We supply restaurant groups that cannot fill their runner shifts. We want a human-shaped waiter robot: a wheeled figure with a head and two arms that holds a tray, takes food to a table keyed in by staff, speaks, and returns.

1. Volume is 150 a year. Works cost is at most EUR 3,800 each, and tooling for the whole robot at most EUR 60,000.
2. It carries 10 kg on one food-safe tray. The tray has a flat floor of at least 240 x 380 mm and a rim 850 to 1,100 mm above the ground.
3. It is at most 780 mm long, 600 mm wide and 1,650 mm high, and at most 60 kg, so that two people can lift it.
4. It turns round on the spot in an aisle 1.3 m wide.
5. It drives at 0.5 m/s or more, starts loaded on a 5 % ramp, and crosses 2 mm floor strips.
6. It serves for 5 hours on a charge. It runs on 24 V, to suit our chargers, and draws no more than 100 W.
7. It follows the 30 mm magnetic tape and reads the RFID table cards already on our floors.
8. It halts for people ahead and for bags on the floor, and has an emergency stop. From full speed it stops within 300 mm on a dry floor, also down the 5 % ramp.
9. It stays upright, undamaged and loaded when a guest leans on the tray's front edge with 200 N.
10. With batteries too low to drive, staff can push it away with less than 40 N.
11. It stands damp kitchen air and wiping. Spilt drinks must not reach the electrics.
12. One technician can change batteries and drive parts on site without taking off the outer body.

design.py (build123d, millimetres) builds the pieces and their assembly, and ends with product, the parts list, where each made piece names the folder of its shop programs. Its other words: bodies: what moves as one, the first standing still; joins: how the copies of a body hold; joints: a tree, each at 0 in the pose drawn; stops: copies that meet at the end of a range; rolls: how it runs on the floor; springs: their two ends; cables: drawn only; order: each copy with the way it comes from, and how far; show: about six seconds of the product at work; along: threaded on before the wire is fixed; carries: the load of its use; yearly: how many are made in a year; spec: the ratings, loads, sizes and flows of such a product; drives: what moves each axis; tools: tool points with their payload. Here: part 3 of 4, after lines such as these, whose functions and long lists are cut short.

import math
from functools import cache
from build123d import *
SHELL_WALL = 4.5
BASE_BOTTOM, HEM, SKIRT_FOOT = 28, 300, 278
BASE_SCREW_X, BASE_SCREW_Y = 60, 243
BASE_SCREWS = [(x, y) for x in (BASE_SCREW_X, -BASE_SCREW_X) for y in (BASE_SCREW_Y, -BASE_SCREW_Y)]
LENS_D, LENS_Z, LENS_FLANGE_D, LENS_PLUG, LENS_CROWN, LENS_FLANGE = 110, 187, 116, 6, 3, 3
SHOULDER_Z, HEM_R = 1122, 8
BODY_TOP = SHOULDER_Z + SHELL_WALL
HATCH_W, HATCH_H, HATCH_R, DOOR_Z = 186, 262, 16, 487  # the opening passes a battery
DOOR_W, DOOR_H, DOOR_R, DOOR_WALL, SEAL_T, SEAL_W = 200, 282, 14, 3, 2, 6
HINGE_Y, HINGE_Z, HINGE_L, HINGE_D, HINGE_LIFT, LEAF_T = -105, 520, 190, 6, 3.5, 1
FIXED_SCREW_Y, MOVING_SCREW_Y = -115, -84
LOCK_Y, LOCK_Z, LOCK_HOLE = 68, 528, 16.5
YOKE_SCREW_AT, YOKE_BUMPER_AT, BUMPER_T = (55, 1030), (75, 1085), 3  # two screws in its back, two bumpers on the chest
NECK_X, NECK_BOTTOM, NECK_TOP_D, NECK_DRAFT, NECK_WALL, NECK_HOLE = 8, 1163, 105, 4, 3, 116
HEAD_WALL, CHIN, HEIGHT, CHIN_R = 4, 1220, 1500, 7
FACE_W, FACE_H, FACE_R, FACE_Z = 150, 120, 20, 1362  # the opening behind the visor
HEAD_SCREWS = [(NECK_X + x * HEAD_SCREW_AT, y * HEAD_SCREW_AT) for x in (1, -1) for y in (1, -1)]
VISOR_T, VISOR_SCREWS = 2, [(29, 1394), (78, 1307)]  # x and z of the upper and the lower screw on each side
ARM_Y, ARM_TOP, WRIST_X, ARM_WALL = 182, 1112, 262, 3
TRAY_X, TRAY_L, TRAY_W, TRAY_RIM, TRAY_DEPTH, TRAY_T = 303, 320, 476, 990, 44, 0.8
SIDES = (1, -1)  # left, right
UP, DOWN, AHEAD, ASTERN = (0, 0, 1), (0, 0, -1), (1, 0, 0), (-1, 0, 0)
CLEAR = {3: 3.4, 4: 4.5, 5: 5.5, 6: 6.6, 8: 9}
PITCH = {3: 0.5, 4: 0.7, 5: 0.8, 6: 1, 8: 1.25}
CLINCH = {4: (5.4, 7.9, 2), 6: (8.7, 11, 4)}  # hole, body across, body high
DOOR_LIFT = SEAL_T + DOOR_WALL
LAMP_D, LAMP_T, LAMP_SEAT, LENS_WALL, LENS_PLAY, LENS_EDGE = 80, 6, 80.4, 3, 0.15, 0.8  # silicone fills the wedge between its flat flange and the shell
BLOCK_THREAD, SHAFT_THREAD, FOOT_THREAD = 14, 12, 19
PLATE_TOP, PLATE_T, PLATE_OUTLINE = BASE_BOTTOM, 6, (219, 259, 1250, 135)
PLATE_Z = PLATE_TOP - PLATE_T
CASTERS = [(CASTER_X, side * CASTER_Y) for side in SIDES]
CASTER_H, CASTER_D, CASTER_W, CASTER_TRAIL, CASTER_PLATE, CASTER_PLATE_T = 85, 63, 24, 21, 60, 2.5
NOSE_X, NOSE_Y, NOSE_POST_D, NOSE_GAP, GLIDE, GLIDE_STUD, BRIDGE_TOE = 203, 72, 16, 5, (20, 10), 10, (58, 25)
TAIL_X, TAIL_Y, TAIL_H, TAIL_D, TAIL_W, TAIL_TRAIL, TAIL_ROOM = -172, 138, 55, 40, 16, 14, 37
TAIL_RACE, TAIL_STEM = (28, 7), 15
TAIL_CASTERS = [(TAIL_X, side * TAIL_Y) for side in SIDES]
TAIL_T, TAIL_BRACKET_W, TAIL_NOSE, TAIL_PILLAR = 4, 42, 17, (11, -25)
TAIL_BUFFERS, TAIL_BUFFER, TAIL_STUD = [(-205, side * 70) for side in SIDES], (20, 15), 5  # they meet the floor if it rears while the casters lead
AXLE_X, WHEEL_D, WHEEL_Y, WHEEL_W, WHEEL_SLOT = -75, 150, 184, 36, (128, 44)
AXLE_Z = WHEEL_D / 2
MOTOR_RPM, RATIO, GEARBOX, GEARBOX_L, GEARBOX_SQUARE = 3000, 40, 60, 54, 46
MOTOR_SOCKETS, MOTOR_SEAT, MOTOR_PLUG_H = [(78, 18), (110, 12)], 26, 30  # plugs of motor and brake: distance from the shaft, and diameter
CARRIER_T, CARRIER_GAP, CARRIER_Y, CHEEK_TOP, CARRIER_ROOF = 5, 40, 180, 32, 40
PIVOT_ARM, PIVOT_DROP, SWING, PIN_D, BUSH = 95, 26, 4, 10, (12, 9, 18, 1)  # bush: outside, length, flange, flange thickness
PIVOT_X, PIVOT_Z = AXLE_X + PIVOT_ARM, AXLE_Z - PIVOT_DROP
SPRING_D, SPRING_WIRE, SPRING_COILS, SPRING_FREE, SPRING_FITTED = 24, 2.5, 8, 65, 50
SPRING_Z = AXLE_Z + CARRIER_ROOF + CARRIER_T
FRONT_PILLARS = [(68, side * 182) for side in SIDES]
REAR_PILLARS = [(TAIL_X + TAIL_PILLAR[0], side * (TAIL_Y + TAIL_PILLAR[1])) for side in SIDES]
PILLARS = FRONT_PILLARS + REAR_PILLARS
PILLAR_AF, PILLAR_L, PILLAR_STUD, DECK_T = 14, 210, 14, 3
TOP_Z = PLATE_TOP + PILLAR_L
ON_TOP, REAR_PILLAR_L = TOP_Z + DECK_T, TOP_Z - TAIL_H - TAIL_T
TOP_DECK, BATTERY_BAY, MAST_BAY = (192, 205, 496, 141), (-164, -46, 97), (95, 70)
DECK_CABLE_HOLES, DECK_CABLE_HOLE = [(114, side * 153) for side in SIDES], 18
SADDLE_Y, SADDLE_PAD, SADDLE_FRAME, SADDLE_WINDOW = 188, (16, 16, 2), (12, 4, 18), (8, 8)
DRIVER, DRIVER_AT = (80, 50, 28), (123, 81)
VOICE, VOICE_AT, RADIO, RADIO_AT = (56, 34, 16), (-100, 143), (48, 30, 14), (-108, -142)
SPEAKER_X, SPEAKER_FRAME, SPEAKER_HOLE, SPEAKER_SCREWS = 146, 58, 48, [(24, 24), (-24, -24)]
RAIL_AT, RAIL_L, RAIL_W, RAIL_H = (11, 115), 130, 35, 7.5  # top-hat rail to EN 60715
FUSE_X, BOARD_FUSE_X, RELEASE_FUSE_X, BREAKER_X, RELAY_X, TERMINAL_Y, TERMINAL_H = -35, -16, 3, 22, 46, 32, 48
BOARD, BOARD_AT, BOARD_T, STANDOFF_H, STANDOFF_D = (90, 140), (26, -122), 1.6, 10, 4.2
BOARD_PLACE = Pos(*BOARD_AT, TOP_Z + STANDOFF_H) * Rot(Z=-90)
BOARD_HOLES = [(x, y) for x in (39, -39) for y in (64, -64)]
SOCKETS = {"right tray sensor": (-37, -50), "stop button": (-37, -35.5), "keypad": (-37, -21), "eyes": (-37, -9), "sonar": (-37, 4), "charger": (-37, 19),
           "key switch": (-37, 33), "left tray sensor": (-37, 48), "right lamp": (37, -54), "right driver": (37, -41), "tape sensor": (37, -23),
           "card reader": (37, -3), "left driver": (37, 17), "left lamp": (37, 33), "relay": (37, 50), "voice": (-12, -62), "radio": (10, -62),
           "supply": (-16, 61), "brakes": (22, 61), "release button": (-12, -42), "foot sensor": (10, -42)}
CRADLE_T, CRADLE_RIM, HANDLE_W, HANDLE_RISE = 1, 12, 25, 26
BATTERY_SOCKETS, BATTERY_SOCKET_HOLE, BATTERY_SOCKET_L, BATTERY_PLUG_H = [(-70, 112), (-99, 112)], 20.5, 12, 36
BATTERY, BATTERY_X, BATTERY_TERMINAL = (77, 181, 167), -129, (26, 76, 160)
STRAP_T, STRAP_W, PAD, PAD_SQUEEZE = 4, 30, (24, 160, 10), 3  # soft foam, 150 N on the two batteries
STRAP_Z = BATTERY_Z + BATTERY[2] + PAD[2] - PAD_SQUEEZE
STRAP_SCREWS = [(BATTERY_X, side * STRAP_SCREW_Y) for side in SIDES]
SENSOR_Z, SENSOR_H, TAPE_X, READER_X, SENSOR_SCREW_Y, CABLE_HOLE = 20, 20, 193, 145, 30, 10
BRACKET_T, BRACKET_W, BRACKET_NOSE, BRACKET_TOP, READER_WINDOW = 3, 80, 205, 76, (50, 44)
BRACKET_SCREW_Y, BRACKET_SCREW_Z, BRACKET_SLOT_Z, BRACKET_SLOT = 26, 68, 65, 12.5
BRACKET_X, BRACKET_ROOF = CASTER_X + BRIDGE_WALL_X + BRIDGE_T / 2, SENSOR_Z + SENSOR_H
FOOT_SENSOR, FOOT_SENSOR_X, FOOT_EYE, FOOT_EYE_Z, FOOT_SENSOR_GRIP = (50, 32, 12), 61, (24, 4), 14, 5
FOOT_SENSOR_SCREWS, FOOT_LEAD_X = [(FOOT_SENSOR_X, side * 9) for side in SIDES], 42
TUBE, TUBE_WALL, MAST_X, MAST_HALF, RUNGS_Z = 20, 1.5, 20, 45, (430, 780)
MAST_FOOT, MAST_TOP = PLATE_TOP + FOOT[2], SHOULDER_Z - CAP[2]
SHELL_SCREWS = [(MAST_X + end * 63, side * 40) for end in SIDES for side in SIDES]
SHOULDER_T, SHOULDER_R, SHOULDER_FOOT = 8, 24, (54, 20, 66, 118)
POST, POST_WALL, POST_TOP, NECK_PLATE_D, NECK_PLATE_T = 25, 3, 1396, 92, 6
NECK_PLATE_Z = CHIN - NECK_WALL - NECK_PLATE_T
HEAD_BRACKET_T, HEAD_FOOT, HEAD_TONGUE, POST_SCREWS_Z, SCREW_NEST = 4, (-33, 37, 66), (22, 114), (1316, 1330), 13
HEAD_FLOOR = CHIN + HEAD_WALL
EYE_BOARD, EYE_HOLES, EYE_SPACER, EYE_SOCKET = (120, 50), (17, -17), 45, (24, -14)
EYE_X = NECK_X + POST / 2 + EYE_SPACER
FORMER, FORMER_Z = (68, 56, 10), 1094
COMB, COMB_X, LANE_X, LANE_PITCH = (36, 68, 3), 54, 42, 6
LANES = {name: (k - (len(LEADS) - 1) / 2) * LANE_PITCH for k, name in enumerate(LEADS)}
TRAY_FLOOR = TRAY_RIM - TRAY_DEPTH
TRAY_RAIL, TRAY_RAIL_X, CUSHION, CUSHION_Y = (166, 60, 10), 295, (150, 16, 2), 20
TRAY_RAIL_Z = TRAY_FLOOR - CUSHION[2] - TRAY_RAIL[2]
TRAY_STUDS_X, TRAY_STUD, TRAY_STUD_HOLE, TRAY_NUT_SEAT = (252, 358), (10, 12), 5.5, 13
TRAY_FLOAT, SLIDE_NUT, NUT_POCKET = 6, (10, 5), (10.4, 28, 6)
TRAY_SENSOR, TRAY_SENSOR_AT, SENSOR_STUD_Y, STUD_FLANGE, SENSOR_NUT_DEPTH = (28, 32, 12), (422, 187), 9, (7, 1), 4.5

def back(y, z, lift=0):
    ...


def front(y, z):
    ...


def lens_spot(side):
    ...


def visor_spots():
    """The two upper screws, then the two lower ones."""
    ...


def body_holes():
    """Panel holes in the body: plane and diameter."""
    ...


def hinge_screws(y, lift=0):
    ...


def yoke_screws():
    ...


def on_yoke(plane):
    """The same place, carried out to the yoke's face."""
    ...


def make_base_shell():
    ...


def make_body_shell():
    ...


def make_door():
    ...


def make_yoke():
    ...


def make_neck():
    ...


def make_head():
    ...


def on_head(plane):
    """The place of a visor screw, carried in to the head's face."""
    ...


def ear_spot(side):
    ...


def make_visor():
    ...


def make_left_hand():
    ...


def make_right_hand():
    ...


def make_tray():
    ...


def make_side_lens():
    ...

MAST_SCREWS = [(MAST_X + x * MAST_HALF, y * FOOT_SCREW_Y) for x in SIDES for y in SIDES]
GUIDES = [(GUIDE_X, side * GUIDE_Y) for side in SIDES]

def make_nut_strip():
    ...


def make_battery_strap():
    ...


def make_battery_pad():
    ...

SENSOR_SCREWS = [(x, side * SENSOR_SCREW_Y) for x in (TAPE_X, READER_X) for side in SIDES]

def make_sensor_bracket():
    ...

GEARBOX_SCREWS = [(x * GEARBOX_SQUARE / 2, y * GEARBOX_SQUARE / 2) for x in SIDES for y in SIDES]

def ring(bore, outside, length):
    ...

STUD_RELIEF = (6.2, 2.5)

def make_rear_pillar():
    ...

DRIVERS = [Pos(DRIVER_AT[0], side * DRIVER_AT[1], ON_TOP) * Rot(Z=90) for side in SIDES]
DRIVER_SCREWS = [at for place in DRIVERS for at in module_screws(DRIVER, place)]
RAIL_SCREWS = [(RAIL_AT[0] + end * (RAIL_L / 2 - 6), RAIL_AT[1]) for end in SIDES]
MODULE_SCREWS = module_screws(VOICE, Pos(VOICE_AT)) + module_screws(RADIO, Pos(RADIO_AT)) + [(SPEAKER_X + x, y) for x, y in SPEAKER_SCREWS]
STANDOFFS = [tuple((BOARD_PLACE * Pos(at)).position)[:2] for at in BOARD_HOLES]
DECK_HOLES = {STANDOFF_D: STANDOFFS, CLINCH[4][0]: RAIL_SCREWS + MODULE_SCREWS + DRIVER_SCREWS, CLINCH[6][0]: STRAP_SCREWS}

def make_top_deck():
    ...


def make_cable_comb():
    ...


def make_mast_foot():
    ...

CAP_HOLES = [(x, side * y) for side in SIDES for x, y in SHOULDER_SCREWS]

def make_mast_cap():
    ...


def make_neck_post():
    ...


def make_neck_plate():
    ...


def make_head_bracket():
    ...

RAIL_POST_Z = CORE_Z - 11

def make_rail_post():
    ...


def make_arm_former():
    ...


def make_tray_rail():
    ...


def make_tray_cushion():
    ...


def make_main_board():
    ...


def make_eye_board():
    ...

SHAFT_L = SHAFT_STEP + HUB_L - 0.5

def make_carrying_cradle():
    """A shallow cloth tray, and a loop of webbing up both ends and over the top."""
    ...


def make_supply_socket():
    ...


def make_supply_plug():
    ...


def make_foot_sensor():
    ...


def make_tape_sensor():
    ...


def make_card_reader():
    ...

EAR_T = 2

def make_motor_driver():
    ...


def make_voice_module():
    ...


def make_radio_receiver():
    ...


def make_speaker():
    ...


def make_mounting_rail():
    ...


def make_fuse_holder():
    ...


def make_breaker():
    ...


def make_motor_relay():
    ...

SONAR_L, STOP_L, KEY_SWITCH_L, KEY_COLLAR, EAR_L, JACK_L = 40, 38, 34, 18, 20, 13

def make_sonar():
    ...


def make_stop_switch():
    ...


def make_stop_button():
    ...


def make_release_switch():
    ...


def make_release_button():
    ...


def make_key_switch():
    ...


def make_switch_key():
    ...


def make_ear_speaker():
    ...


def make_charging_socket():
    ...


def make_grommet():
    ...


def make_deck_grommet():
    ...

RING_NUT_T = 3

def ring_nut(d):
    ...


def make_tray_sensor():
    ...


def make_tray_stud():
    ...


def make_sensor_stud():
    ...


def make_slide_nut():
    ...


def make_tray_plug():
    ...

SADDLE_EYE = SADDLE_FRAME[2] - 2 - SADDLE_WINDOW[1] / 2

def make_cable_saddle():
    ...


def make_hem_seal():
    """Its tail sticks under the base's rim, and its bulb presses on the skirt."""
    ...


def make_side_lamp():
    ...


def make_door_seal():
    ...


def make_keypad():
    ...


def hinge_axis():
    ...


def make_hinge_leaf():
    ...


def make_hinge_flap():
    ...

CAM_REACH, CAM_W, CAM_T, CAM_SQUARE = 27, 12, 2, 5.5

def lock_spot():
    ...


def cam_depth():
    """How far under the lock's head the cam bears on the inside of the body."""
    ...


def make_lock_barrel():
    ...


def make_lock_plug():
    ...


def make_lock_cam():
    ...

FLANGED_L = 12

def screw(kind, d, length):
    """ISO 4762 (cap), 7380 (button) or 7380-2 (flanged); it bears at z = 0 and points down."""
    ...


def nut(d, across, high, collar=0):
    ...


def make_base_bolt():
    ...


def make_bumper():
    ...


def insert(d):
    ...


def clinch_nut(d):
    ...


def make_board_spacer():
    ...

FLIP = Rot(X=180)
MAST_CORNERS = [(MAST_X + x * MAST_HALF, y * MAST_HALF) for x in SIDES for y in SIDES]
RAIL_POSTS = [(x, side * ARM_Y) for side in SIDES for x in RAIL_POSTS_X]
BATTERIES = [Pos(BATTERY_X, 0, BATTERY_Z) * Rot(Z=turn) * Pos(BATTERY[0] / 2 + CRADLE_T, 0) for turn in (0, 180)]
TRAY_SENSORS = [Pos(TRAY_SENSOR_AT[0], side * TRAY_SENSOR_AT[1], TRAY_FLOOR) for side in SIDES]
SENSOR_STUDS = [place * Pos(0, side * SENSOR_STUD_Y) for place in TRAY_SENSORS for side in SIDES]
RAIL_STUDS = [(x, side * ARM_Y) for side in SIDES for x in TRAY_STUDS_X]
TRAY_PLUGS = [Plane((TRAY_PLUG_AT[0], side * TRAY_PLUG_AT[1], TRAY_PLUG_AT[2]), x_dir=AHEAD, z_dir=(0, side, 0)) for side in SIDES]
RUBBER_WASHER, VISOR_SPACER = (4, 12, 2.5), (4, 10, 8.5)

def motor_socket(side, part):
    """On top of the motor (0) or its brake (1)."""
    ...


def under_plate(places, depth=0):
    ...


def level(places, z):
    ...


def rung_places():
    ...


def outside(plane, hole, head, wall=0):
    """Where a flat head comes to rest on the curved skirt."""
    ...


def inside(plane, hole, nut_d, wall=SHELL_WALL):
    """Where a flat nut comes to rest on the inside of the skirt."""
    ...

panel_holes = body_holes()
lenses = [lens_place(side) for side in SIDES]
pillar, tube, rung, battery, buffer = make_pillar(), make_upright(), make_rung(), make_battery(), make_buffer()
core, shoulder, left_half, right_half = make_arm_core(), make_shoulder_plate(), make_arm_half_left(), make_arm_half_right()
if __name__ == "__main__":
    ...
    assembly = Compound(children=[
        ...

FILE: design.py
        Location() * make_sensor_bracket(),  # Sensor bracket-1
        Pos(TAPE_X, 0, BRACKET_ROOF) * make_tape_sensor(),  # Tape sensor-1
        Pos(READER_X, 0, BRACKET_ROOF) * make_card_reader(),  # Card reader-1
        *[place * screw("button", 4, 10) for place in level(SENSOR_SCREWS, BRACKET_ROOF + BRACKET_T)],  # Sensor screw
        *[Pos(BRACKET_X + BRACKET_T, side * BRACKET_SCREW_Y, BRACKET_SCREW_Z) * Rot(Y=90) * screw("button", 4, 8) for side in SIDES],  # Bracket screw
        Pos(FOOT_SENSOR_X, 0, PLATE_Z) * make_foot_sensor(),  # Foot sensor-1
        *[place * screw("button", 4, 10) for place in under_plate(FOOT_SENSOR_SCREWS, FOOT_SENSOR_GRIP)],  # Sensor screw
        *[place * battery for place in BATTERIES],  # Battery
        *[place * make_carrying_cradle() for place in BATTERIES],  # Carrying cradle
        *[place * make_supply_socket() for place in level(BATTERY_SOCKETS, ON_TOP)],  # Supply socket
        *[place * ring_nut(20) for place in level(BATTERY_SOCKETS, TOP_Z)],  # Supply socket nut
        *[place * make_supply_plug() for place in level(BATTERY_SOCKETS, ON_TOP)],  # Supply plug
        Pos(BATTERY_X, 0, STRAP_Z - PAD[2]) * make_battery_pad(),  # Battery pad-1
        Pos(BATTERY_X, 0, 0) * make_battery_strap(),  # Battery strap-1
        *[place * screw("button", 6, 12) for place in level(STRAP_SCREWS, ON_TOP + STRAP_T)],  # Strap screw, thread lock

        *[Pos(MAST_X + end * MAST_HALF, 0, PLATE_TOP) * make_mast_foot() for end in SIDES],  # Mast foot
        *[place * tube for place in level(MAST_CORNERS, MAST_FOOT)],  # Upright
        *[place * rung for place in rung_places()],  # Rung
        Pos(0, 0, MAST_TOP) * make_mast_cap(),  # Mast cap-1
        Pos(NECK_X, 0, SHOULDER_Z) * make_neck_post(),  # Neck post-1
        Pos(0, 0, NECK_PLATE_Z) * make_neck_plate(),  # Neck plate-1
        *[place * screw("button", 8, 16) for place in under_plate(MAST_SCREWS)],  # Mast screw, thread lock
        *[Pos(0, 0, z + TUBE / 2) * make_cable_comb() for z in RUNGS_Z],  # Cable comb

        *[place * pillar for place in level(FRONT_PILLARS, PLATE_TOP)],  # Pillar
        *[place * make_rear_pillar() for place in level(REAR_PILLARS, TAIL_H + TAIL_T)],  # Rear pillar
        *[place * FLIP * screw("button", 8, 20) for place in level(FRONT_PILLARS, PLATE_Z) + level(REAR_PILLARS, TAIL_H)],  # Pillar screw, thread lock
        *[place * nut(8, 13, 6.8, 2.4) for place in level(PILLARS, ON_TOP)],  # Pillar nut
        Pos(0, 0, TOP_Z) * make_top_deck(),  # Top deck-1
        *[place * ring(3, STANDOFF_D, STANDOFF_H) for place in level(STANDOFFS, TOP_Z)],  # Standoff
        BOARD_PLACE * make_main_board(),  # Main board-1
        *[BOARD_PLACE * Pos(*at, BOARD_T) * screw("button", 3, 8) for at in BOARD_HOLES],  # Board screw
        *[place * make_motor_driver() for place in DRIVERS],  # Motor driver
        *[place * screw("button", 4, 8) for place in level(DRIVER_SCREWS, ON_TOP + EAR_T)],  # Driver screw, thread lock
        *[place * FLIP * clinch_nut(6) for place in level(DECK_HOLES[CLINCH[6][0]], TOP_Z)],  # Clinch nut
        *[place * FLIP * clinch_nut(4) for place in level(DECK_HOLES[CLINCH[4][0]], TOP_Z)],  # Small clinch nut
        *[place * make_deck_grommet() for place in level(DECK_CABLE_HOLES, ON_TOP)],  # Deck grommet
        *[Pos(0, side * SADDLE_Y, ON_TOP) * make_cable_saddle() for side in SIDES],  # Cable saddle
        Pos(*VOICE_AT, ON_TOP) * make_voice_module(),  # Voice module-1
        Pos(*RADIO_AT, ON_TOP) * make_radio_receiver(),  # Radio receiver-1
        Pos(SPEAKER_X, 0, ON_TOP) * make_speaker(),  # Speaker-1
        *[place * screw("button", 4, 8) for place in level(MODULE_SCREWS, ON_TOP + EAR_T)],  # Module screw
        Pos(*RAIL_AT, ON_TOP) * make_mounting_rail(),  # Mounting rail-1
        *[place * screw("button", 4, 8) for place in level(RAIL_SCREWS, ON_TOP + 1)],  # Mounting rail screw
        Pos(FUSE_X, RAIL_AT[1], ON_TOP) * make_fuse_holder(),  # Fuse holder-1
        Pos(BOARD_FUSE_X, RAIL_AT[1], ON_TOP) * make_fuse_holder(),  # Board fuse holder-1
        Pos(RELEASE_FUSE_X, RAIL_AT[1], ON_TOP) * make_fuse_holder(),  # Release fuse holder-1
        Pos(BREAKER_X, RAIL_AT[1], ON_TOP) * make_breaker(),  # Breaker-1
        Pos(RELAY_X, RAIL_AT[1], ON_TOP) * make_motor_relay(),  # Motor relay-1

        Location() * make_base_shell(),  # Base shell-1
        *[Pos(0, side * BASE_SCREW_Y, BASE_BOTTOM + SHELL_WALL) * make_nut_strip() for side in SIDES],  # Nut strip
        *[place * make_base_bolt() for place in under_plate(BASE_SCREWS)],  # Base bolt, thread lock
        *[place * make_side_lens() for place in lenses],  # Side lens

        *[place * Pos(0, 0, LENS_PLUG - LENS_WALL - LAMP_T) * make_side_lamp() for place in lenses],  # Side lamp
        Pos(0, 0, HEM - SHELL_WALL) * make_hem_seal(),  # Hem seal-1
        Location() * make_body_shell(),  # Body shell-1
        *[place * screw("flanged", 5, FLANGED_L) for place in level(SHELL_SCREWS, BODY_TOP)],  # Shell screw, thread lock
        outside(*panel_holes["sonar"], 25) * make_sonar(),  # Sonar-1
        inside(*panel_holes["sonar"], 25) * ring_nut(18),  # Sonar nut-1
        outside(*panel_holes["stop"], 30) * make_stop_switch(),  # Stop switch-1
        outside(*panel_holes["stop"], 30) * make_stop_button(),  # Emergency stop button-1
        outside(*panel_holes["key"], 28) * make_key_switch(),  # Key switch-1
        outside(*panel_holes["key"], 28) * Pos(0, 0, KEY_COLLAR) * make_switch_key(),  # Switch key-1
        outside(*panel_holes["release"], 28) * make_release_switch(),  # Release switch-1
        outside(*panel_holes["release"], 28) * make_release_button(),  # Release button-1
        *[inside(*panel_holes[name], 29) * ring_nut(22) for name in ("stop", "key", "release")],  # Switch nut
        outside(*panel_holes["jack"], 10) * make_charging_socket(),  # Charging socket-1
        inside(*panel_holes["jack"], 14) * FLIP * nut(8, 13, 4),  # Socket nut-1
        panel_holes["grommet"][0].offset(-0.1).location * make_grommet(),  # Grommet-1

        Location() * make_door_seal(),  # Door seal-1
        Location() * make_door(),  # Door-1
        Location() * make_keypad(),  # Keypad-1
        Location() * make_hinge_leaf(),  # Hinge leaf-1
        Location() * make_hinge_flap(),  # Hinge flap-1
        *[plane.location * screw("button", 3, 6) for plane in hinge_screws(FIXED_SCREW_Y, LEAF_T)],  # Hinge screw
        *[plane.location * insert(3) for plane in hinge_screws(FIXED_SCREW_Y, -0.1)],  # Hinge insert
        *[plane.location * screw("button", 3, 8) for plane in hinge_screws(MOVING_SCREW_Y, DOOR_LIFT + LEAF_T)],  # Door screw
        *[inside(plane, CLEAR[3], 6, -SEAL_T) * FLIP * nut(3, 5.5, 2.4, 1.6) for plane in hinge_screws(MOVING_SCREW_Y)],  # Door nut
        lock_spot().location * make_lock_barrel(),  # Lock barrel-1
        inside(lock_spot(), LOCK_HOLE, 23, -SEAL_T) * ring_nut(16),  # Lock nut-1
        lock_spot().location * make_lock_plug(),  # Lock plug-1
        lock_spot().location * make_lock_cam(),  # Lock cam-1
        lock_spot().offset(-cam_depth() - CAM_T).location * FLIP * screw("button", 4, 8),  # Cam screw, thread lock-1

        *[Pos(0, side * ARM_Y, 0) * core for side in SIDES],  # Arm core
        Pos(0, 0, SHOULDER_Z) * shoulder,  # Shoulder plate-1
        Pos(0, 0, SHOULDER_Z + SHOULDER_T) * FLIP * shoulder,  # Shoulder plate-2
        *[place * screw("cap", 6, 16) for place in level(CAP_HOLES, SHOULDER_Z + SHOULDER_T)],  # Shoulder screw, thread lock
        *[place * make_rail_post() for place in level(RAIL_POSTS, RAIL_POST_Z)],  # Rail post
        *[Pos(0, side * ARM_Y, FORMER_Z) * make_arm_former() for side in SIDES],  # Arm former
        *[Pos(0, side * ARM_Y, 0) * left_half for side in SIDES],  # Arm half left
        *[Pos(0, side * ARM_Y, 0) * right_half for side in SIDES],  # Arm half right
        Pos(0, ARM_Y, 0) * make_left_hand(),  # Left hand-1
        Pos(0, -ARM_Y, 0) * make_right_hand(),  # Right hand-1
        *[Pos(0, side * ARM_Y, TRAY_RAIL_Z) * make_tray_rail() for side in SIDES],  # Tray rail
        *[place * FLIP * screw("cap", 6, 45) for place in level(RAIL_POSTS, RAIL_POST_Z)],  # Tray rail screw, thread lock
        *[Pos(TRAY_RAIL_X, side * ARM_Y + end * CUSHION_Y, TRAY_FLOOR - CUSHION[2]) * make_tray_cushion() for side in SIDES for end in SIDES],  # Tray cushion
        Pos(TRAY_X, 0, TRAY_RIM) * make_tray(),  # Tray-1
        *[place * make_slide_nut() for place in level(RAIL_POSTS, TRAY_RAIL_Z + TRAY_RAIL[2] - NUT_POCKET[2])],  # Slide nut
        *[place * make_tray_stud() for place in level(RAIL_STUDS, TRAY_FLOOR)],  # Tray stud
        *[place * FLIP * nut(4, 7, 3.2, 1.8) for place in level(RAIL_STUDS, TRAY_RAIL_Z + NUT_POCKET[2])],  # Tray nut
        *[plane.location * make_tray_plug() for plane in TRAY_PLUGS],  # Tray plug
        *[place * make_sensor_stud() for place in SENSOR_STUDS],  # Sensor stud
        *[place * make_tray_sensor() for place in TRAY_SENSORS],  # Tray sensor
        *[place * Pos(0, 0, SENSOR_NUT_DEPTH - TRAY_SENSOR[2]) * FLIP * nut(3, 5.5, 2.4, 1.6) for place in SENSOR_STUDS],  # Sensor nut

        Location() * make_neck(),  # Neck-1
        Location() * make_yoke(),  # Yoke-1
        *[front(side * YOKE_BUMPER_AT[0], YOKE_BUMPER_AT[1]).location * FLIP * make_bumper() for side in SIDES],  # Yoke bumper
        *[plane.offset(-0.1).location * insert(4) for plane in yoke_screws()],  # Yoke insert
        *[plane.location * ring(*RUBBER_WASHER) for plane in yoke_screws()],  # Yoke washer
        *[on_yoke(plane).location * screw("button", 4, 10) for plane in yoke_screws()],  # Yoke screw
        Location() * make_head(),  # Head-1
        Pos(NECK_X, 0, HEAD_FLOOR) * make_head_bracket(),  # Head bracket-1
        *[place * FLIP * screw("flanged", 5, FLANGED_L) for place in level(HEAD_SCREWS, CHIN - NECK_WALL)],  # Head screw, nylon patch
        *[Pos(NECK_X + POST / 2 + HEAD_BRACKET_T, 0, z) * Rot(Y=90) * screw("button", 4, 8) for z in POST_SCREWS_Z],  # Post screw, thread lock
        *[ear_spot(side).location * make_ear_speaker() for side in SIDES],  # Ear speaker
        *[ear_spot(side).offset(-HEAD_WALL).location * ring_nut(20) for side in SIDES],  # Ear nut
        *[Pos(EYE_X - EYE_SPACER, 0, FACE_Z + z) * Rot(Y=90) * make_board_spacer() for z in EYE_HOLES],  # Board spacer
        Plane.YZ.offset(EYE_X).location * Pos(0, FACE_Z) * make_eye_board(),  # Eye board-1
        *[Pos(EYE_X + BOARD_T, 0, FACE_Z + z) * Rot(Y=90) * screw("button", 3, 8) for z in EYE_HOLES],  # Eye board screw
        Location() * make_visor(),  # Visor-1
        *[plane.offset(-VISOR_T - RUBBER_WASHER[2]).location * ring(*RUBBER_WASHER) for plane in visor_spots()[:2]],  # Visor washer
        *[plane.offset(-VISOR_T - VISOR_SPACER[2]).location * ring(*VISOR_SPACER) for plane in visor_spots()[2:]],  # Visor spacer
        *[on_head(plane).location * insert(4) for plane in visor_spots()],  # Visor insert
        *[plane.location * screw("button", 4, 10) for plane in visor_spots()[:2]],  # Visor screw
        *[plane.location * screw("button", 4, 16) for plane in visor_spots()[2:]],  # Lower visor screw
    ])


# ================================================================ the product
def xyz(point):
    return [round(v, 3) for v in Vector(point)]


def copies(name, last, first=1):
    return [f"{name}-{n}" for n in range(first, last + 1)]


def share(name, k, each=1):
    """The copies that belong to unit k."""
    return copies(name, (k + 1) * each, k * each + 1)


def made(material, finish, *names, **more):
    return {name: {"folder": name.lower().replace(" ", "_"), "material": material, "finish": finish, **more} for name in names}


def standard(size, *names, **more):
    return {name: {"bought": size, **more} for name in names}


def unit(bought, finish, material, grams, *threads):
    return {"bought": bought, "finish": finish, "material": material, "grams": grams, **({"threads": list(threads)} if threads else {})}


def thread(male, d, start, end):
    return {"male": male, "d": d, "pitch": PITCH.get(d, 1), "from": xyz(start), "to": xyz(end)}


def barrel_thread(d, length, male=True):
    return thread(male, d, (0, 0, 0), (0, 0, -length))


def pillar_threads(length):
    return [thread(False, 8, (0, 0, 0), (0, 0, FOOT_THREAD)), thread(True, 8, (0, 0, length + STUD_RELIEF[1]), (0, 0, length + PILLAR_STUD))]


def panel_nut(d):
    return unit(f"ring nut M{d}x1", "nickel", "brass C360", 6, barrel_thread(d, RING_NUT_T, male=False))


def put(names, way, travel):
    return {"put": [names] if isinstance(names, str) else names, "from": xyz(way), "travel": travel}


def lead(names, *moves):
    return {"put": [names] if isinstance(names, str) else names, "path": [xyz(move) for move in moves]}


def first(*names):
    return {"put": list(names)}


def each(names, way, travel):
    return [put(name, way, travel) for name in names]


def group(name, *steps):
    return {"group": name, "steps": list(steps)}


HANDS, CORNERS = ("left", "right"), ("front left", "front right", "rear left", "rear right")
STEEL, ALLOY, SHEET_ALLOY, FREE_STEEL = "mild steel S235", "aluminium 6061-T6", "aluminium 5052-H32", "free-cutting steel 11SMnPb30"
STRONG_STEEL, STAINLESS = "structural steel S355", "stainless steel 304"
RED, WHITE, BLACK, GREY, DARK = "#b40e16 paint", "#f2f0ea paint", "black paint", "grey paint", "black plastic"
GEARMOTOR = (f"brushless right-angle gear motor 24 V 40 W {MOTOR_RPM} rpm, bevel and spur stages {RATIO}:1 that can be driven back, for 500 N on its shaft, "
             "with keyed plugs, Hall sensors, encoder and spring-applied brake 0.1 N m 24 V 3 W")
TAIL_CASTER, RELEASE = "swivel caster 40 mm with ball race and stem M8 x 15, 30 kg", "flush push button 22 mm, momentary, 1 NO + 1 NC, 24 V 3 A"
CASTER, WHEEL = "swivel caster 63 mm with ball race, 50 kg", "drive wheel 150 x 36, polyurethane tyre, bore 12 with keyway"
STOP, KEY_SWITCH = "emergency stop switch 22 mm, latching, 2 NC, 24 V 3 A", "key switch 22 mm, 1 NO, 24 V 3 A"
HINGE, LOCK = "continuous hinge 190 mm, cranked", "cam lock 16 mm"
SENSOR_THREADS = [thread(False, 4, (0, side * SENSOR_SCREW_Y, 0), (0, side * SENSOR_SCREW_Y, -9)) for side in SIDES]

PIECES = {
    **made("PA6", RED, "Base shell", "Yoke"),
    **made("PA6", WHITE, "Body shell", "Head"),
    **made("ABS", WHITE, "Neck", "Door", "Arm half left", "Arm half right"),
    **made("PA12", WHITE, "Left hand", "Right hand"),
    **made("acrylic", "#dcdcdc plastic", "Side lens"),
    **made(STAINLESS, STAINLESS, "Tray"),
    **made(STEEL, BLACK, "Bottom plate", "Caster bridge", "Left carrier", "Right carrier", "Mast foot", "Upright", "Rung", "Mast cap", "Neck post",
           "Neck plate", "Head bracket", "Arm core", "Rail post", "Battery strap", "Drive plate", "Tail bracket"),
    **made(STRONG_STEEL, BLACK, "Shoulder plate"),
    **made(STEEL, "zinc steel", "Nut strip"),
    **made("steel DC01", BLACK, "Battery pan"),
    **made(SHEET_ALLOY, SHEET_ALLOY, "Sensor bracket", "Top deck"),
    **made(SHEET_ALLOY, GREY, "Tray rail"),
    **made(ALLOY, ALLOY, "Pivot block", "Spring cap"),
    **made(ALLOY, BLACK, "Nose post"),
    **made(ALLOY, ALLOY, "Pillar", threads=pillar_threads(PILLAR_L)),
    **made(ALLOY, ALLOY, "Rear pillar", threads=pillar_threads(REAR_PILLAR_L)),
    **made("steel C45", "blackened steel", "Pivot pin"),
    **made(FREE_STEEL, "zinc steel", "Guide post"),
    **made("spring steel", "spring steel", "Wheel spring"),
    **made("rubber EPDM", "black rubber", "Buffer", "Cable comb"),
    **made("rubber NBR", "black rubber", "Tray cushion"),
    **made("foam", "grey foam", "Arm former", "Battery pad"),
    **made("FR4", "green plastic", "Main board", "Eye board"),

    # The material of a bought unit is that of its case
    "Visor": unit("helmet visor, mirror-coated polycarbonate 2 mm", "#12485a plastic", "PC", 150),
    "Visor washer": unit("rubber washer 4 x 12 x 2.5", "black rubber", "rubber EPDM", 0.5),
    "Visor spacer": unit("rubber spacer 4 x 10 x 8.5", "black rubber", "rubber EPDM", 0.7),
    "Yoke washer": unit("self-adhesive rubber washer 4 x 12 x 2.5", "black rubber", "rubber EPDM", 0.5),
    "Caster plate": unit(CASTER, "zinc steel", STEEL, 100),
    "Caster fork": unit(CASTER, "zinc steel", STEEL, 110),
    "Caster wheel": unit(CASTER, "grey rubber", "PA6", 85),
    "Tail caster stem": unit(TAIL_CASTER, "zinc steel", STEEL, 24, thread(True, 8, (0, 0, 0), (0, 0, TAIL_STEM))),
    "Tail caster fork": unit(TAIL_CASTER, "zinc steel", STEEL, 45),
    "Tail caster wheel": unit(TAIL_CASTER, "dark grey rubber", "PA6", 22),
    "Tail buffer": unit("rubber buffer 20 x 15 with stud M6 x 5", "black rubber", "rubber NR", 9, barrel_thread(6, TAIL_STUD)),
    "Nose glide": unit("domed nylon glide 20 x 10 with stainless stud M6 x 10", DARK, "PA6", 6, barrel_thread(6, GLIDE_STUD)),
    "Gearmotor": unit(GEARMOTOR, "blackened steel", STEEL, 1700, *[thread(False, 5, (*at, 0), (*at, -9)) for at in GEARBOX_SCREWS]),
    "Gearmotor shaft": unit(GEARMOTOR, "steel C45", "steel C45", 55, thread(False, 4, (0, 0, SHAFT_L), (0, 0, SHAFT_L - SHAFT_THREAD))),
    "Motor plug": unit(GEARMOTOR, DARK, "PA6", 15), "Brake plug": unit(GEARMOTOR, DARK, "PA6", 6),
    "Wheel hub": unit(WHEEL, "aluminium A380", "aluminium A380", 360),
    "Tyre": unit(WHEEL, "dark grey rubber", "TPU", 185),
    "Wheel key": unit("parallel key DIN 6885 A 4 x 4 x 20", "steel C45", "steel C45", 2.4),
    "Wheel washer": unit("washer 4.3 x 20 x 2", "zinc steel", STEEL, 5),
    "Pivot bush": unit("flanged plain bush 10 x 12 x 9", "sintered bronze", "sintered bronze", 3),
    "Battery": unit("sealed lead-acid battery 12 V 22 Ah", DARK, "ABS", 6200),
    "Carrying cradle": unit("sewn nylon carrying cradle 181 x 77 x 167 with webbing handle, for 15 kg", "black fabric", "fabric", 30),
    "Supply socket": unit("keyed panel socket M20, 2 poles 20 A", "nickel", "zinc", 18, barrel_thread(20, BATTERY_SOCKET_L), thread(True, 20, (0, 0, 2), (0, 0, 10))),
    "Supply plug": unit("keyed cable plug M20 with coupling ring, 2 poles 20 A", "nickel", "zinc", 28, thread(False, 20, (0, 0, 4), (0, 0, 10))),
    "Foot sensor": unit("infrared line obstacle sensor 24 V 0.03 A, flat fan of 50 degrees that rises by 2, to 1 m, switching output, IP65", DARK, "ABS", 30),
    "Tape sensor": unit("magnetic guide tape sensor 24 V 0.06 A, 8 points", DARK, "ABS", 90, *SENSOR_THREADS),
    "Card reader": unit("RFID floor card reader 24 V 0.05 A", "blue plastic", "ABS", 90, *SENSOR_THREADS),
    "Motor driver": unit("brushless motor driver 24 V 5 A with encoder input, enable input and current monitor output", "blackened steel", ALLOY, 150),
    "Voice module": unit("voice player module with amplifier 5 V 3 W", DARK, "ABS", 35),
    "Radio receiver": unit("2.4 GHz remote control receiver module 5 V", DARK, "ABS", 25),
    "Speaker": unit("loudspeaker 57 mm 8 ohm 3 W", DARK, STEEL, 85),
    "Mounting rail": unit("top-hat rail EN 60715 35 x 7.5 x 130", "zinc steel", STEEL, 46),
    "Fuse holder": unit("rail fuse holder with 15 A fuse 10 x 38", "light grey plastic", "PA6", 65),
    "Board fuse holder": unit("rail fuse holder with 3 A fuse 10 x 38", "light grey plastic", "PA6", 65),
    "Release fuse holder": unit("rail fuse holder with 1 A fuse 10 x 38", "light grey plastic", "PA6", 65),
    "Breaker": unit("circuit breaker 10 A DC, one pole", "light grey plastic", "PA6", 110),
    "Motor relay": unit("rail relay 24 V coil 0.9 W, contact 16 A", "dark grey plastic", "PA6", 90),
    "Side lamp": unit("LED lamp disc 80 mm 24 V 1.5 W", "white plastic", "PC", 30),
    "Sonar": unit("ultrasonic obstacle sensor M18 24 V 0.03 A, 60 degree cone, two switching outputs", DARK, "PBT-GF30", 35, barrel_thread(18, SONAR_L)),
    "Stop switch": unit(STOP, DARK, "PA6", 40, barrel_thread(22, STOP_L)),
    "Emergency stop button": unit(STOP, "#d01818 plastic", "PA6", 10),
    "Release switch": unit(RELEASE, "#d8d8d8 plastic", "PA6", 35, barrel_thread(22, KEY_SWITCH_L)),
    "Release button": unit(RELEASE, "white plastic", "PA6", 2),
    "Key switch": unit(KEY_SWITCH, "#d8d8d8 plastic", "PA6", 50, barrel_thread(22, KEY_SWITCH_L)),
    "Switch key": unit(KEY_SWITCH, DARK, "PA6", 8),
    "Ear speaker": unit("panel loudspeaker M20 8 ohm 0.5 W", DARK, "ABS", 12, barrel_thread(20, EAR_L)),
    "Sonar nut": panel_nut(18), "Switch nut": panel_nut(22), "Ear nut": panel_nut(20), "Lock nut": panel_nut(16), "Supply socket nut": panel_nut(20),
    "Grommet": unit("cable grommet 9 x 14 x 4.5", "white rubber", "rubber EPDM", 2),
    "Deck grommet": unit("cable grommet 13 x 18 x 3", "black rubber", "rubber EPDM", 1.3),
    "Tray sensor": unit("photoelectric obstacle sensor 24 V 0.02 A, adjustable to 0.8 m, with plug", DARK, "ABS", 20),
    "Tray plug": unit("in-line plug and socket M8, 3 poles", DARK, "PA6", 6),
    "Tray stud": unit("weld stud M4 x 12 with head 10 x 2", STAINLESS, STAINLESS, 2.2, thread(True, 4, (0, 0, -3), (0, 0, -TRAY_STUD[1]))),
    "Slide nut": unit("square nut DIN 557 M6", STAINLESS, STAINLESS, 2.8, thread(False, 6, (0, 0, 0), (0, 0, SLIDE_NUT[1]))),
    "Sensor stud": unit("weld stud M3 x 12 with head 7 x 1", STAINLESS, STAINLESS, 0.9, thread(True, 3, (0, 0, -2), (0, 0, -TRAY_SENSOR[2]))),
    "Cable saddle": unit("self-adhesive wire saddle 12 x 18", "white plastic", "PA6", 1.2),
    "Hem seal": unit("self-adhesive closed-cell EPDM sponge L-profile 9.5 x 12", "black foam", "foam", 20),
    "Door seal": unit("self-adhesive foam strip 6 x 3", "black foam", "foam", 4),
    "Keypad": unit("self-adhesive membrane keypad, 16 keys with serial display, 5 V", "dark grey plastic", "PET", 45),
    "Hinge leaf": unit(HINGE, BLACK, STEEL, 45), "Hinge flap": unit(HINGE, BLACK, STEEL, 55),
    "Lock barrel": unit(LOCK, "chrome", "zinc", 16, barrel_thread(16, cam_depth() - 0.1)),
    "Lock plug": unit(LOCK, "chrome", "zinc", 8, thread(False, 4, (0, 0, 0.1 - CAM_T - cam_depth()), (0, 0, 7 - cam_depth()))),
    "Lock cam": unit("straight cam for a 16 mm lock", "zinc steel", STEEL, 7),
    "Board spacer": unit("hexagon spacer M3 x 45, male and female", "brass C360", "brass C360", 9, barrel_thread(3, 6),
                         thread(False, 3, (0, 0, EYE_SPACER), (0, 0, EYE_SPACER - 9))),
    **{name: unit(f"flanged button head screw ISO 7380-2 M5 x {FLANGED_L}", "zinc steel", "bolt steel 23MnB4", 3, barrel_thread(5, FLANGED_L))
       for name in ("Shell screw, thread lock", "Head screw, nylon patch")},

    **standard("DIN6799 9", "Pivot clip"),
    **standard("JACK 5.5x2.1", "Charging socket"),
    **standard("ISO4035 M8x1", "Socket nut"),
    **standard("ISO7380 M3x6", "Hinge screw"),
    **standard("ISO7380 M3x8", "Board screw", "Eye board screw", "Door screw"),
    **standard("ISO7380 M4x8", "Bracket screw", "Driver screw, thread lock", "Module screw", "Mounting rail screw", "Cam screw, thread lock", "Post screw, thread lock"),
    **standard("ISO7380 M4x10", "Sensor screw", "Visor screw", "Yoke screw", finish=STAINLESS),
    **standard("ISO7380 M4x16", "Lower visor screw", finish=STAINLESS),
    **standard("ISO7380 M6x12", "Strap screw, thread lock", "Drive plate screw, nylon patch"),
    **standard("ISO7380 M6x16", "Caster screw", "Pivot screw, thread lock"),
    **standard("ISO7380 M8x16", "Mast screw, thread lock"),
    **standard("ISO7380 M8x20", "Guide post screw, thread lock", "Pillar screw, thread lock", "Nose post screw, thread lock"),
    **standard("ISO4762 M4x12", "Wheel screw, thread lock"),
    **standard("ISO4762 M5x12", "Gearmotor screw, thread lock"),
    **standard("ISO4762 M6x16", "Shoulder screw, thread lock"),
    **standard("ISO4762 M6x45", "Tray rail screw, thread lock"),
    **standard("ISO4017 M6x16", "Base bolt, thread lock", finish="blackened steel"),
    **standard("ISO10511 M3", "Door nut", "Sensor nut"),
    **standard("ISO10511 M4", "Tray nut", finish=STAINLESS),
    **standard("ISO7040 M6", "Caster nut"),
    **standard("ISO7040 M8", "Spring nut", "Pillar nut", "Tail caster nut"),
    **standard("FOOT 10x3", "Yoke bumper"),
    **standard("INSERT M3x4", "Hinge insert"),
    **standard("INSERT M4x4", "Visor insert", "Yoke insert"),
    **standard("CLINCH M4", "Small clinch nut"),
    **standard("CLINCH M6", "Clinch nut"),
    **standard("STANDOFF M3x10", "Standoff"),
}

ON_CARRIER = {"Gearmotor": 1, "Motor plug": 1, "Brake plug": 1, "Gearmotor screw, thread lock": 4, "Pivot pin": 1, "Pivot clip": 1}
ON_WHEEL = {"Gearmotor shaft": 1, "Wheel key": 1, "Wheel hub": 1, "Tyre": 1, "Wheel washer": 1, "Wheel screw, thread lock": 1}
DECK_NUTS = copies("Standoff", 4) + copies("Clinch nut", 2) + copies("Small clinch nut", 12)
TRAY_STUDS = copies("Tray stud", 4) + copies("Sensor stud", 4)
RAIL_UNITS = ["Fuse holder-1", "Board fuse holder-1", "Release fuse holder-1", "Breaker-1", "Motor relay-1"]
BODIES = {"frame": ["Bottom plate-1"]}
JOINTS, STOPS, SPRINGS, DRIVES, ROLLING = [], [], [], [], []
JOINS = [
    *[[name, "Bottom plate-1", "weld"] for name in ("Caster bridge-1", "Battery pan-1", *copies("Tail bracket", 2))],
    *[[f"Upright-{k + 1}", other, "weld"] for k in range(4) for other in (f"Mast foot-{k // 2 + 1}", "Mast cap-1")],
    *[[f"Rung-{k + 1}", f"Upright-{n}", "weld"] for k, ends in enumerate(2 * [(1, 3), (3, 4), (4, 2), (2, 1)]) for n in ends],
    ["Neck post-1", "Mast cap-1", "weld"], ["Neck plate-1", "Neck post-1", "weld"],
    *[[name, "Tray-1", "weld"] for name in TRAY_STUDS],
    *[[name, "Top deck-1", "press"] for name in DECK_NUTS],
    # The knurled inserts are pressed in hot, and the nylon melts round them
    *[[name, "Body shell-1", "press"] for name in (*copies("Hinge insert", 3), *copies("Yoke insert", 2))],
    *[[name, "Head-1", "press"] for name in copies("Visor insert", 4)],
    *[[name, "Mounting rail-1", "snap"] for name in RAIL_UNITS],
    ["Battery pad-1", "Battery strap-1", "glue"], ["Door seal-1", "Body shell-1", "glue"], ["Keypad-1", "Door-1", "glue"],
    ["Hem seal-1", "Base shell-1", "glue"], *[[name, "Top deck-1", "glue"] for name in copies("Cable saddle", 2)],
    *[[name, "Body shell-1", "glue"] for name in (*copies("Yoke bumper", 2), *copies("Yoke washer", 2))],
    *[[name, "Base shell-1", "glue"] for name in copies("Nut strip", 2)],  # only until the bolts clamp them
    ["Cable comb-1", "Rung-4", "glue"], ["Cable comb-2", "Rung-8", "glue"],
    *[[name, f"Tray rail-{k + 1}", "glue"] for k in range(2) for name in share("Tray cushion", k, 2)],
]
for k, (hand, side) in enumerate(zip(HANDS, SIDES)):
    n, carrier_copy, hand_copy = k + 1, f"{hand.title()} carrier-1", f"{hand.title()} hand-1"
    BODIES[f"{hand} carrier"] = [carrier_copy, *[copy for name, count in ON_CARRIER.items() for copy in share(name, k, count)]]
    BODIES[f"{hand} wheel"] = [copy for name, count in ON_WHEEL.items() for copy in share(name, k, count)]
    JOINTS += [{"name": f"{hand} suspension", "type": "hinge", "on": "frame", "moves": f"{hand} carrier", "at": [PIVOT_X, side * CARRIER_Y, PIVOT_Z],
                "axis": [0, 1, 0], "range": [-SWING, SWING]},
               {"name": f"{hand} wheel", "type": "hinge", "on": f"{hand} carrier", "moves": f"{hand} wheel", "at": [AXLE_X, side * WHEEL_Y, AXLE_Z], "axis": [0, 1, 0]}]
    STOPS += [{"joint": f"{hand} suspension", "at": at, "between": [carrier_copy, f"Buffer-{n + skip}"]} for at, skip in ((-SWING, 0), (SWING, 2))]
    SPRINGS.append({"copy": f"Wheel spring-{n}", "from": [f"{hand} carrier", [*GUIDES[k], SPRING_Z]], "to": ["frame", [*GUIDES[k], SPRING_Z + SPRING_FITTED]]})
    DRIVES.append({"joint": f"{hand} wheel", "by": [f"Gearmotor-{n}", f"Gearmotor shaft-{n}"], "rated": 4, "peak": 8, "speed": MOTOR_RPM / RATIO * 6, "brake": True})
    ROLLING.append([f"{hand} wheel", f"Tyre-{n}"])
    JOINS += [*[[name, f"Pivot block-{n}", "press"] for name in share("Pivot bush", k, 2)],
              *[[name, f"Arm core-{n}", "weld"] for name in (f"Shoulder plate-{n}", *share("Rail post", k, 2))],
              *[[name, f"Arm core-{n}", "glue"] for name in (hand_copy, f"Arm former-{n}")],
              *[[f"Arm half {half}-{n}", other, "glue"] for half in HANDS for other in (hand_copy, f"Arm former-{n}")],
              [f"Arm half left-{n}", f"Arm half right-{n}", "glue"], [f"Buffer-{n + 2}", f"Spring cap-{n}", "glue"],
              [f"Side lens-{n}", "Base shell-1", "glue"], [f"Side lamp-{n}", f"Side lens-{n}", "glue"]]
CASTER_KINDS = [("Caster", CASTER_H, CASTER_D, CASTER_TRAIL), ("Tail caster", TAIL_H, TAIL_D, TAIL_TRAIL)]
for k, (corner, (x, y)) in enumerate(zip(CORNERS, CASTERS + TAIL_CASTERS)):
    kind, high, d, trail = CASTER_KINDS[k // 2]
    BODIES[f"{corner} fork"], BODIES[f"{corner} roller"] = share(f"{kind} fork", k % 2), share(f"{kind} wheel", k % 2)
    JOINTS += [{"name": f"{corner} swivel", "type": "hinge", "on": "frame", "moves": f"{corner} fork", "at": [x, y, high], "axis": [0, 0, 1]},
               {"name": f"{corner} caster", "type": "hinge", "on": f"{corner} fork", "moves": f"{corner} roller", "at": [x - trail, y, d / 2], "axis": [0, 1, 0]}]
    ROLLING.append([f"{corner} caster", *BODIES[f"{corner} roller"]])
BODIES["door"] = ["Door-1", "Keypad-1", "Hinge flap-1", *copies("Door screw", 3), *copies("Door nut", 3), "Lock barrel-1", "Lock nut-1"]
BODIES["lock"] = ["Lock plug-1", "Lock cam-1", "Cam screw, thread lock-1"]
JOINTS += [{"name": "door", "type": "hinge", "on": "frame", "moves": "door", "at": xyz(hinge_axis().origin), "axis": xyz(hinge_axis().z_dir), "range": [0, 100],
            "after": {"lock": 90}, "holds_by": ["Lock cam-1", "Body shell-1"]},
           {"name": "lock", "type": "hinge", "on": "door", "moves": "lock", "at": xyz(lock_spot().origin), "axis": xyz(lock_spot().z_dir), "range": [0, 90],
            "holds_by": ["Lock plug-1", "Lock barrel-1"]}]


# ---------------------------------------------------------------- order of assembly
def caster_steps(k):
    return [put([*share("Caster plate", k), *share("Caster fork", k), *share("Caster wheel", k)], DOWN, 100), put(share("Caster screw", k, 4), DOWN, 80),
            put(share("Caster nut", k, 4), UP, 15),
            put([f"Tail caster {part}-{k + 1}" for part in ("stem", "fork", "wheel")], DOWN, 80), put(f"Tail caster nut-{k + 1}", UP, 20)]


def drive_steps(k):
    n, hand, out = k + 1, HANDS[k], Vector(0, SIDES[k], 0)
    return [
        group(f"{hand} pivot", first(f"Pivot block-{n}"), *[put(name, (0, end, 0), 12) for name, end in zip(share("Pivot bush", k, 2), SIDES)]),
        group(f"{hand} drive", first(f"{hand.title()} carrier-1"), put(f"@{hand} pivot", DOWN, 40), put(f"Pivot pin-{n}", out, 60), put(f"Pivot clip-{n}", AHEAD, 50),
              put([f"{part}-{n}" for part in ("Gearmotor", "Gearmotor shaft", "Motor plug", "Brake plug")], -out, 80),
              put(share("Gearmotor screw, thread lock", k, 4), out, 40), put(f"Wheel key-{n}", AHEAD, 20),
              put([f"Wheel hub-{n}", f"Tyre-{n}"], out, 50), put(f"Wheel washer-{n}", out, 20), put(f"Wheel screw, thread lock-{n}", out, 25)),
        group(f"{hand} unit", first(f"Drive plate-{n}"), put(f"Guide post-{n}", UP, 20), put(f"Guide post screw, thread lock-{n}", DOWN, 30), put(f"Buffer-{n}", UP, 100),
              put(f"@{hand} drive", UP, 190), put(share("Pivot screw, thread lock", k, 2), DOWN, 30),
              put(f"Buffer-{n + 2}", UP, 70), put(f"Wheel spring-{n}", UP, 80), put(f"Spring cap-{n}", UP, 60), put(f"Spring nut-{n}", UP, 20)),
        put(f"@{hand} unit", DOWN, 190), put(share("Drive plate screw, nylon patch", k, 4), DOWN, 30)]


def arm_steps(k):
    n, hand = k + 1, HANDS[k]
    return [group(f"{hand} arm", first(f"Arm core-{n}"), put(f"Shoulder plate-{n}", UP, 20), put(share("Rail post", k, 2), UP, 40),
                  put(f"{hand.title()} hand-1", AHEAD, 90), put(f"Arm former-{n}", AHEAD, 60),
                  put(f"Arm half left-{n}", (0, 1, 0), 40), put(f"Arm half right-{n}", (0, -1, 0), 40)),
            put(f"@{hand} arm", (0, SIDES[k], 0), 280), put(share("Shoulder screw, thread lock", k, 4), UP, 25)]


def panel_steps(hole, units, nut_copy, length):
    way = body_holes()[hole][0].z_dir
    return [put(units, way, length + 10), put(nut_copy, -way, length + 5)]


def rung_way(k):
    return Rot(Z=90 * k) * Pos(0, 1, 0)


LOCK_WAY = lock_spot().z_dir
ORDER = [
    first("Bottom plate-1"), put("Caster bridge-1", UP, 20), put(copies("Tail bracket", 2), UP, 20), put("Battery pan-1", UP, 60),
    *caster_steps(0), *caster_steps(1), put(copies("Tail buffer", 2), DOWN, 25),
    put(copies("Nose post", 2), DOWN, 80), put(copies("Nose post screw, thread lock", 2), UP, 30), put(copies("Nose glide", 2), DOWN, 20),
    put("Foot sensor-1", DOWN, 20), put(copies("Sensor screw", 6, 5), DOWN, 20),
    group("floor sensors", first("Sensor bracket-1"), put(["Tape sensor-1", "Card reader-1"], DOWN, 30), put(copies("Sensor screw", 4), UP, 15)),
    put("@floor sensors", AHEAD, 130), put(copies("Bracket screw", 2), AHEAD, 120),
    group("mast", first("Mast cap-1"), put(copies("Upright", 4), DOWN, 20), *[put(f"Rung-{k + 1}", rung_way(k).position, 40) for k in range(8)],
          put(copies("Mast foot", 2), DOWN, 20), put("Neck post-1", UP, 20), put("Neck plate-1", UP, 200), put(copies("Cable comb", 2), AHEAD, 50)),
    put("@mast", UP, 180), put(copies("Mast screw, thread lock", 4), DOWN, 30),
    put(copies("Pillar", 2) + copies("Rear pillar", 2), UP, 180), put(copies("Pillar screw, thread lock", 4), DOWN, 80),
    *[step for n in (1, 2) for step in (group(f"battery {n}", first(f"Battery-{n}"), lead(f"Carrying cradle-{n}", (0, 0, -CRADLE_RIM - 1), (90, 0, 0))), put(f"@battery {n}", UP, 240))],
    group("top deck", first("Top deck-1"), put(DECK_NUTS, DOWN, 15), put([*copies("Deck grommet", 2), *copies("Cable saddle", 2)], UP, 15),
          put(copies("Supply socket", 2), UP, 20), put(copies("Supply socket nut", 2), DOWN, 20),
          put(["Main board-1", *copies("Motor driver", 2), "Voice module-1", "Radio receiver-1", "Speaker-1", "Mounting rail-1"], UP, 20),
          put([*copies("Board screw", 4), *copies("Driver screw, thread lock", 4), *copies("Module screw", 6), *copies("Mounting rail screw", 2)], UP, 40),
          put(RAIL_UNITS, UP, 30)),
    put("@top deck", UP, 1170), put(copies("Pillar nut", 4), UP, 90),
    group("strap", first("Battery strap-1"), put("Battery pad-1", DOWN, 20)), put("@strap", UP, 130), put(copies("Strap screw, thread lock", 2), UP, 80),
    put(copies("Supply plug", 2), UP, 20),
    *[group(f"{hand} lamp", first(f"Side lens-{k + 1}"), put(f"Side lamp-{k + 1}", -lens_spot(SIDES[k]).z_dir, 15)) for k, hand in enumerate(HANDS)],
    group("base", first("Base shell-1"), *[lead(f"@{hand} lamp", lens_spot(side).z_dir * -60, (0, 0, -240)) for hand, side in zip(HANDS, SIDES)],
          *[lead(f"Nut strip-{k + 1}", (0, -side * 60, 0), (0, 0, -30)) for k, side in enumerate(SIDES)], put("Hem seal-1", DOWN, 280)),
    put("@base", UP, 1380), put(copies("Base bolt, thread lock", 4), DOWN, 30),
    *drive_steps(0), *drive_steps(1),
    group("body", first("Body shell-1"), *panel_steps("sonar", "Sonar-1", "Sonar nut-1", SONAR_L),
          *panel_steps("stop", ["Stop switch-1", "Emergency stop button-1"], "Switch nut-1", STOP_L),
          *panel_steps("key", ["Key switch-1", "Switch key-1"], "Switch nut-2", KEY_SWITCH_L),
          *panel_steps("release", ["Release switch-1", "Release button-1"], "Switch nut-3", KEY_SWITCH_L),
          *panel_steps("jack", "Charging socket-1", "Socket nut-1", JACK_L), put("Grommet-1", AHEAD, 20), put("Door seal-1", ASTERN, 60),
          *[put(f"Hinge insert-{k + 1}", plane.z_dir, 20) for k, plane in enumerate(hinge_screws(FIXED_SCREW_Y))],
          *[put(f"{name}-{k + 1}", plane.z_dir, 20) for k, plane in enumerate(yoke_screws()) for name in ("Yoke insert", "Yoke washer")],
          put(copies("Yoke bumper", 2), AHEAD, 40)),
    put("@body", UP, 1120), put(copies("Shell screw, thread lock", 4), UP, 25),
    *arm_steps(0), *arm_steps(1),
    put("Yoke-1", UP, 400), *[put(f"Yoke screw-{k + 1}", plane.z_dir, 20) for k, plane in enumerate(yoke_screws())],
    group("head", first("Head-1"), *[put(f"Visor insert-{k + 1}", plane.z_dir, 20) for k, plane in enumerate(visor_spots())],
          *[step for k, side in enumerate(SIDES) for step in (put(f"Ear speaker-{k + 1}", (0, side, 0), 50), lead(f"Ear nut-{k + 1}", (0, -side * 70, 0), (200, 0, 0)))],
          lead("Head bracket-1", (0, 0, FACE_Z - HEAD_FLOOR - HEAD_TONGUE[1] / 2), (200, 0, 0)), put("Neck-1", DOWN, 20), put(copies("Head screw, nylon patch", 4), DOWN, 70)),
    put("@head", UP, 240), put(copies("Post screw, thread lock", 2), AHEAD, 140),
    put(copies("Board spacer", 2), AHEAD, 140), put("Eye board-1", AHEAD, 100), put(copies("Eye board screw", 2), AHEAD, 100),
    *[put(name, plane.z_dir, 20) for name, plane in zip(copies("Visor washer", 2) + copies("Visor spacer", 2), visor_spots())], put("Visor-1", AHEAD, 160),
    *[put(name, plane.z_dir, 25) for name, plane in zip(copies("Visor screw", 2) + copies("Lower visor screw", 2), visor_spots())],
    *[group(f"{hand} rail", first(f"Tray rail-{k + 1}"), put(share("Slide nut", k, 2), UP, 15), put(share("Tray cushion", k, 2), UP, 15)) for k, hand in enumerate(HANDS)],
    group("tray", first("Tray-1"), put(TRAY_STUDS, DOWN, 20), *each([f"@{hand} rail" for hand in HANDS], DOWN, 20), put(copies("Tray nut", 4), DOWN, 20),
          put(copies("Tray sensor", 2), DOWN, 20), put(copies("Sensor nut", 4), DOWN, 20)),
    lead("@tray", (0, 0, 15), (260, 0, 0)), put(copies("Tray rail screw, thread lock", 4), DOWN, 70), put(copies("Tray plug", 2), DOWN, 40),
    group("door", first("Door-1"), put("Keypad-1", ASTERN, 40), put(["Hinge leaf-1", "Hinge flap-1"], back(MOVING_SCREW_Y, HINGE_Z).z_dir, 30),
          *[step for k, plane in enumerate(hinge_screws(MOVING_SCREW_Y)) for step in (put(f"Door screw-{k + 1}", plane.z_dir, 20), put(f"Door nut-{k + 1}", -plane.z_dir, 20))],
          put(["Lock barrel-1", "Lock plug-1"], LOCK_WAY, 30), *each(["Lock nut-1", "Lock cam-1", "Cam screw, thread lock-1"], -LOCK_WAY, 30)),
    {"turn": {"at": xyz(back(HATCH_W / 2 + 4, LOCK_Z).origin), "axis": xyz(-back(HATCH_W / 2, LOCK_Z).y_dir), "angle": 12}, **lead("@door", (-5, -12, 0), (-100, 0, 0))},
    *[put(f"Hinge screw-{k + 1}", plane.z_dir, 20) for k, plane in enumerate(hinge_screws(FIXED_SCREW_Y))],
]

# ---------------------------------------------------------------- cables
def cable(d, finish, *corners, bodies=("frame", "frame")):
    """A cable along straight legs, round each corner at four diameters where the legs allow it."""
    points = [Vector(corner) for corner in corners]
    ways = [(b - a).normalized() for a, b in zip(points, points[1:])]
    room = [(b - a).length / (1 if k in (0, len(ways) - 1) else 2) for k, (a, b) in enumerate(zip(points, points[1:]))]
    through = [(points[0], ways[0])]
    for k, corner in enumerate(points[1:-1]):
        taken = min(4 * d * math.tan(math.radians(ways[k].get_angle(ways[k + 1])) / 2) + 2, room[k], room[k + 1])
        through += [(corner - ways[k] * taken, ways[k]), (corner + ways[k + 1] * taken, ways[k + 1])]
    through.append((points[-1], ways[-1]))
    through = [here for here, after in zip(through, through[1:]) if (here[0] - after[0]).length > 1] + through[-1:]
    on = [bodies[0], *["frame"] * (len(through) - 2), bodies[1]]
    return {"d": d, "finish": f"{finish} rubber", "through": [[body, xyz(point), xyz(way)] for body, (point, way) in zip(on, through)]}


def pair(*corners):
    """Two single cores side by side."""
    return [cable(1.6, colour, *[Vector(corner) + Vector(1, 1, 1) * shift for corner in corners]) for colour, shift in (("red", 0.6), ("black", -0.6))]


def leave(x, y, z, height):
    """Straight up from a terminal."""
    return [(x, y, z), (x, y, height)]


def reach(x, y, z, height):
    return leave(x, y, z, height)[::-1]


def socket(name, height, shift=0, along=0):
    return leave(*(BOARD_PLACE * Pos(*SOCKETS[name], BOARD_T) * Pos(shift, along)).position, height)


def riser(name, top):
    """From a socket into the mast, and up its own lane; the lead with the farthest lane crosses lowest."""
    y = LANES[name]
    height = OVER_DECK + 20 - 0.7 * y
    start = socket(name, height)
    round_upright = [(LANE_X, -BESIDE_MAST, height)] * (start[0][0] > LANE_X + 10)
    return [*start, *round_upright, (LANE_X, y, height), (LANE_X, y, top)]


def behind(plane, depth, lead_in=30):
    return [plane.offset(-depth - lead_in).origin, plane.offset(-depth).origin]


def through_deck(side, x, low, high):
    x, y = DECK_CABLE_HOLES[0][0] + x, side * DECK_CABLE_HOLES[0][1]
    return [(x, y, low), (x, y, high)]


def driver(side, y, height):
    return reach(DRIVER_AT[0] - DRIVER[1] / 2 + 7, side * (DRIVER_AT[1] + y), ON_TOP + DRIVER[2], height)


def from_motor(side, part, x):
    """From the plug of the motor (0) or its brake (1) through a loop, which lets the unit down until its plugs are in reach, and up through the deck."""
    start, y, z = motor_socket(side, part)
    high, low, y_loop = 218 - 22 * part, 135 - 18 * part, y - side * 16 * part
    return [*leave(start, y, z + MOTOR_PLUG_H, high), (56 + 16 * part, y_loop, high), (56 + 16 * part, y_loop, low), *through_deck(side, x, low, ON_TOP + 32)]


def lamp_lead(hand, side):
    """Over the deck and through its saddle, so that nothing hangs near a wheel."""
    eye, high = ON_TOP + SADDLE_EYE, OVER_DECK - 12
    across = [(82, -75, high), (82, 62, high), (58, 170, eye + 22)] if side > 0 else []
    lamp = behind(lens_spot(side), SHELL_WALL + LAMP_T + 5)
    return pair(*socket(f"{hand} lamp", high), *across, (0, side * (SADDLE_Y - 16), eye + 22), (0, side * (SADDLE_Y - 16), eye), (0, lamp[0].Y, eye), *lamp)


def rail_terminal(x, end, height):
    return leave(x, RAIL_AT[1] + end * TERMINAL_Y, ON_TOP + TERMINAL_H, height)


def pole(k, sign, height):
    x, y, z = BATTERY_TERMINAL
    return leave(*(BATTERIES[k] * Pos(x, sign * y, z)).position, height)


def battery_lead(k, sign):
    """From a post along the battery's top to the left of the bay, and up to its plug."""
    (x, y), shift, high = BATTERY_SOCKETS[k], 1.6 * sign, ON_TOP + BATTERY_PLUG_H + 22
    post = pole(k, sign, OVER_BATTERY)
    rise_x = (post[0][0], BATTERY_BAY[0] + 11)[k]
    left = post[0][1] > 0
    rise_y = BATTERY_TERMINAL[1] - 5 * (not left)
    along = [post[0]] if left and k == 0 else [*post, *[(post[0][0], rise_y - 25, OVER_BATTERY)] * (k == 1 and not left), (rise_x, rise_y, OVER_BATTERY)]
    top = high + 5 * (not left)
    return cable(3, "red" if sign > 0 else "black", *along, (rise_x, rise_y, top), *reach(x + shift, y, ON_TOP + BATTERY_PLUG_H, top))
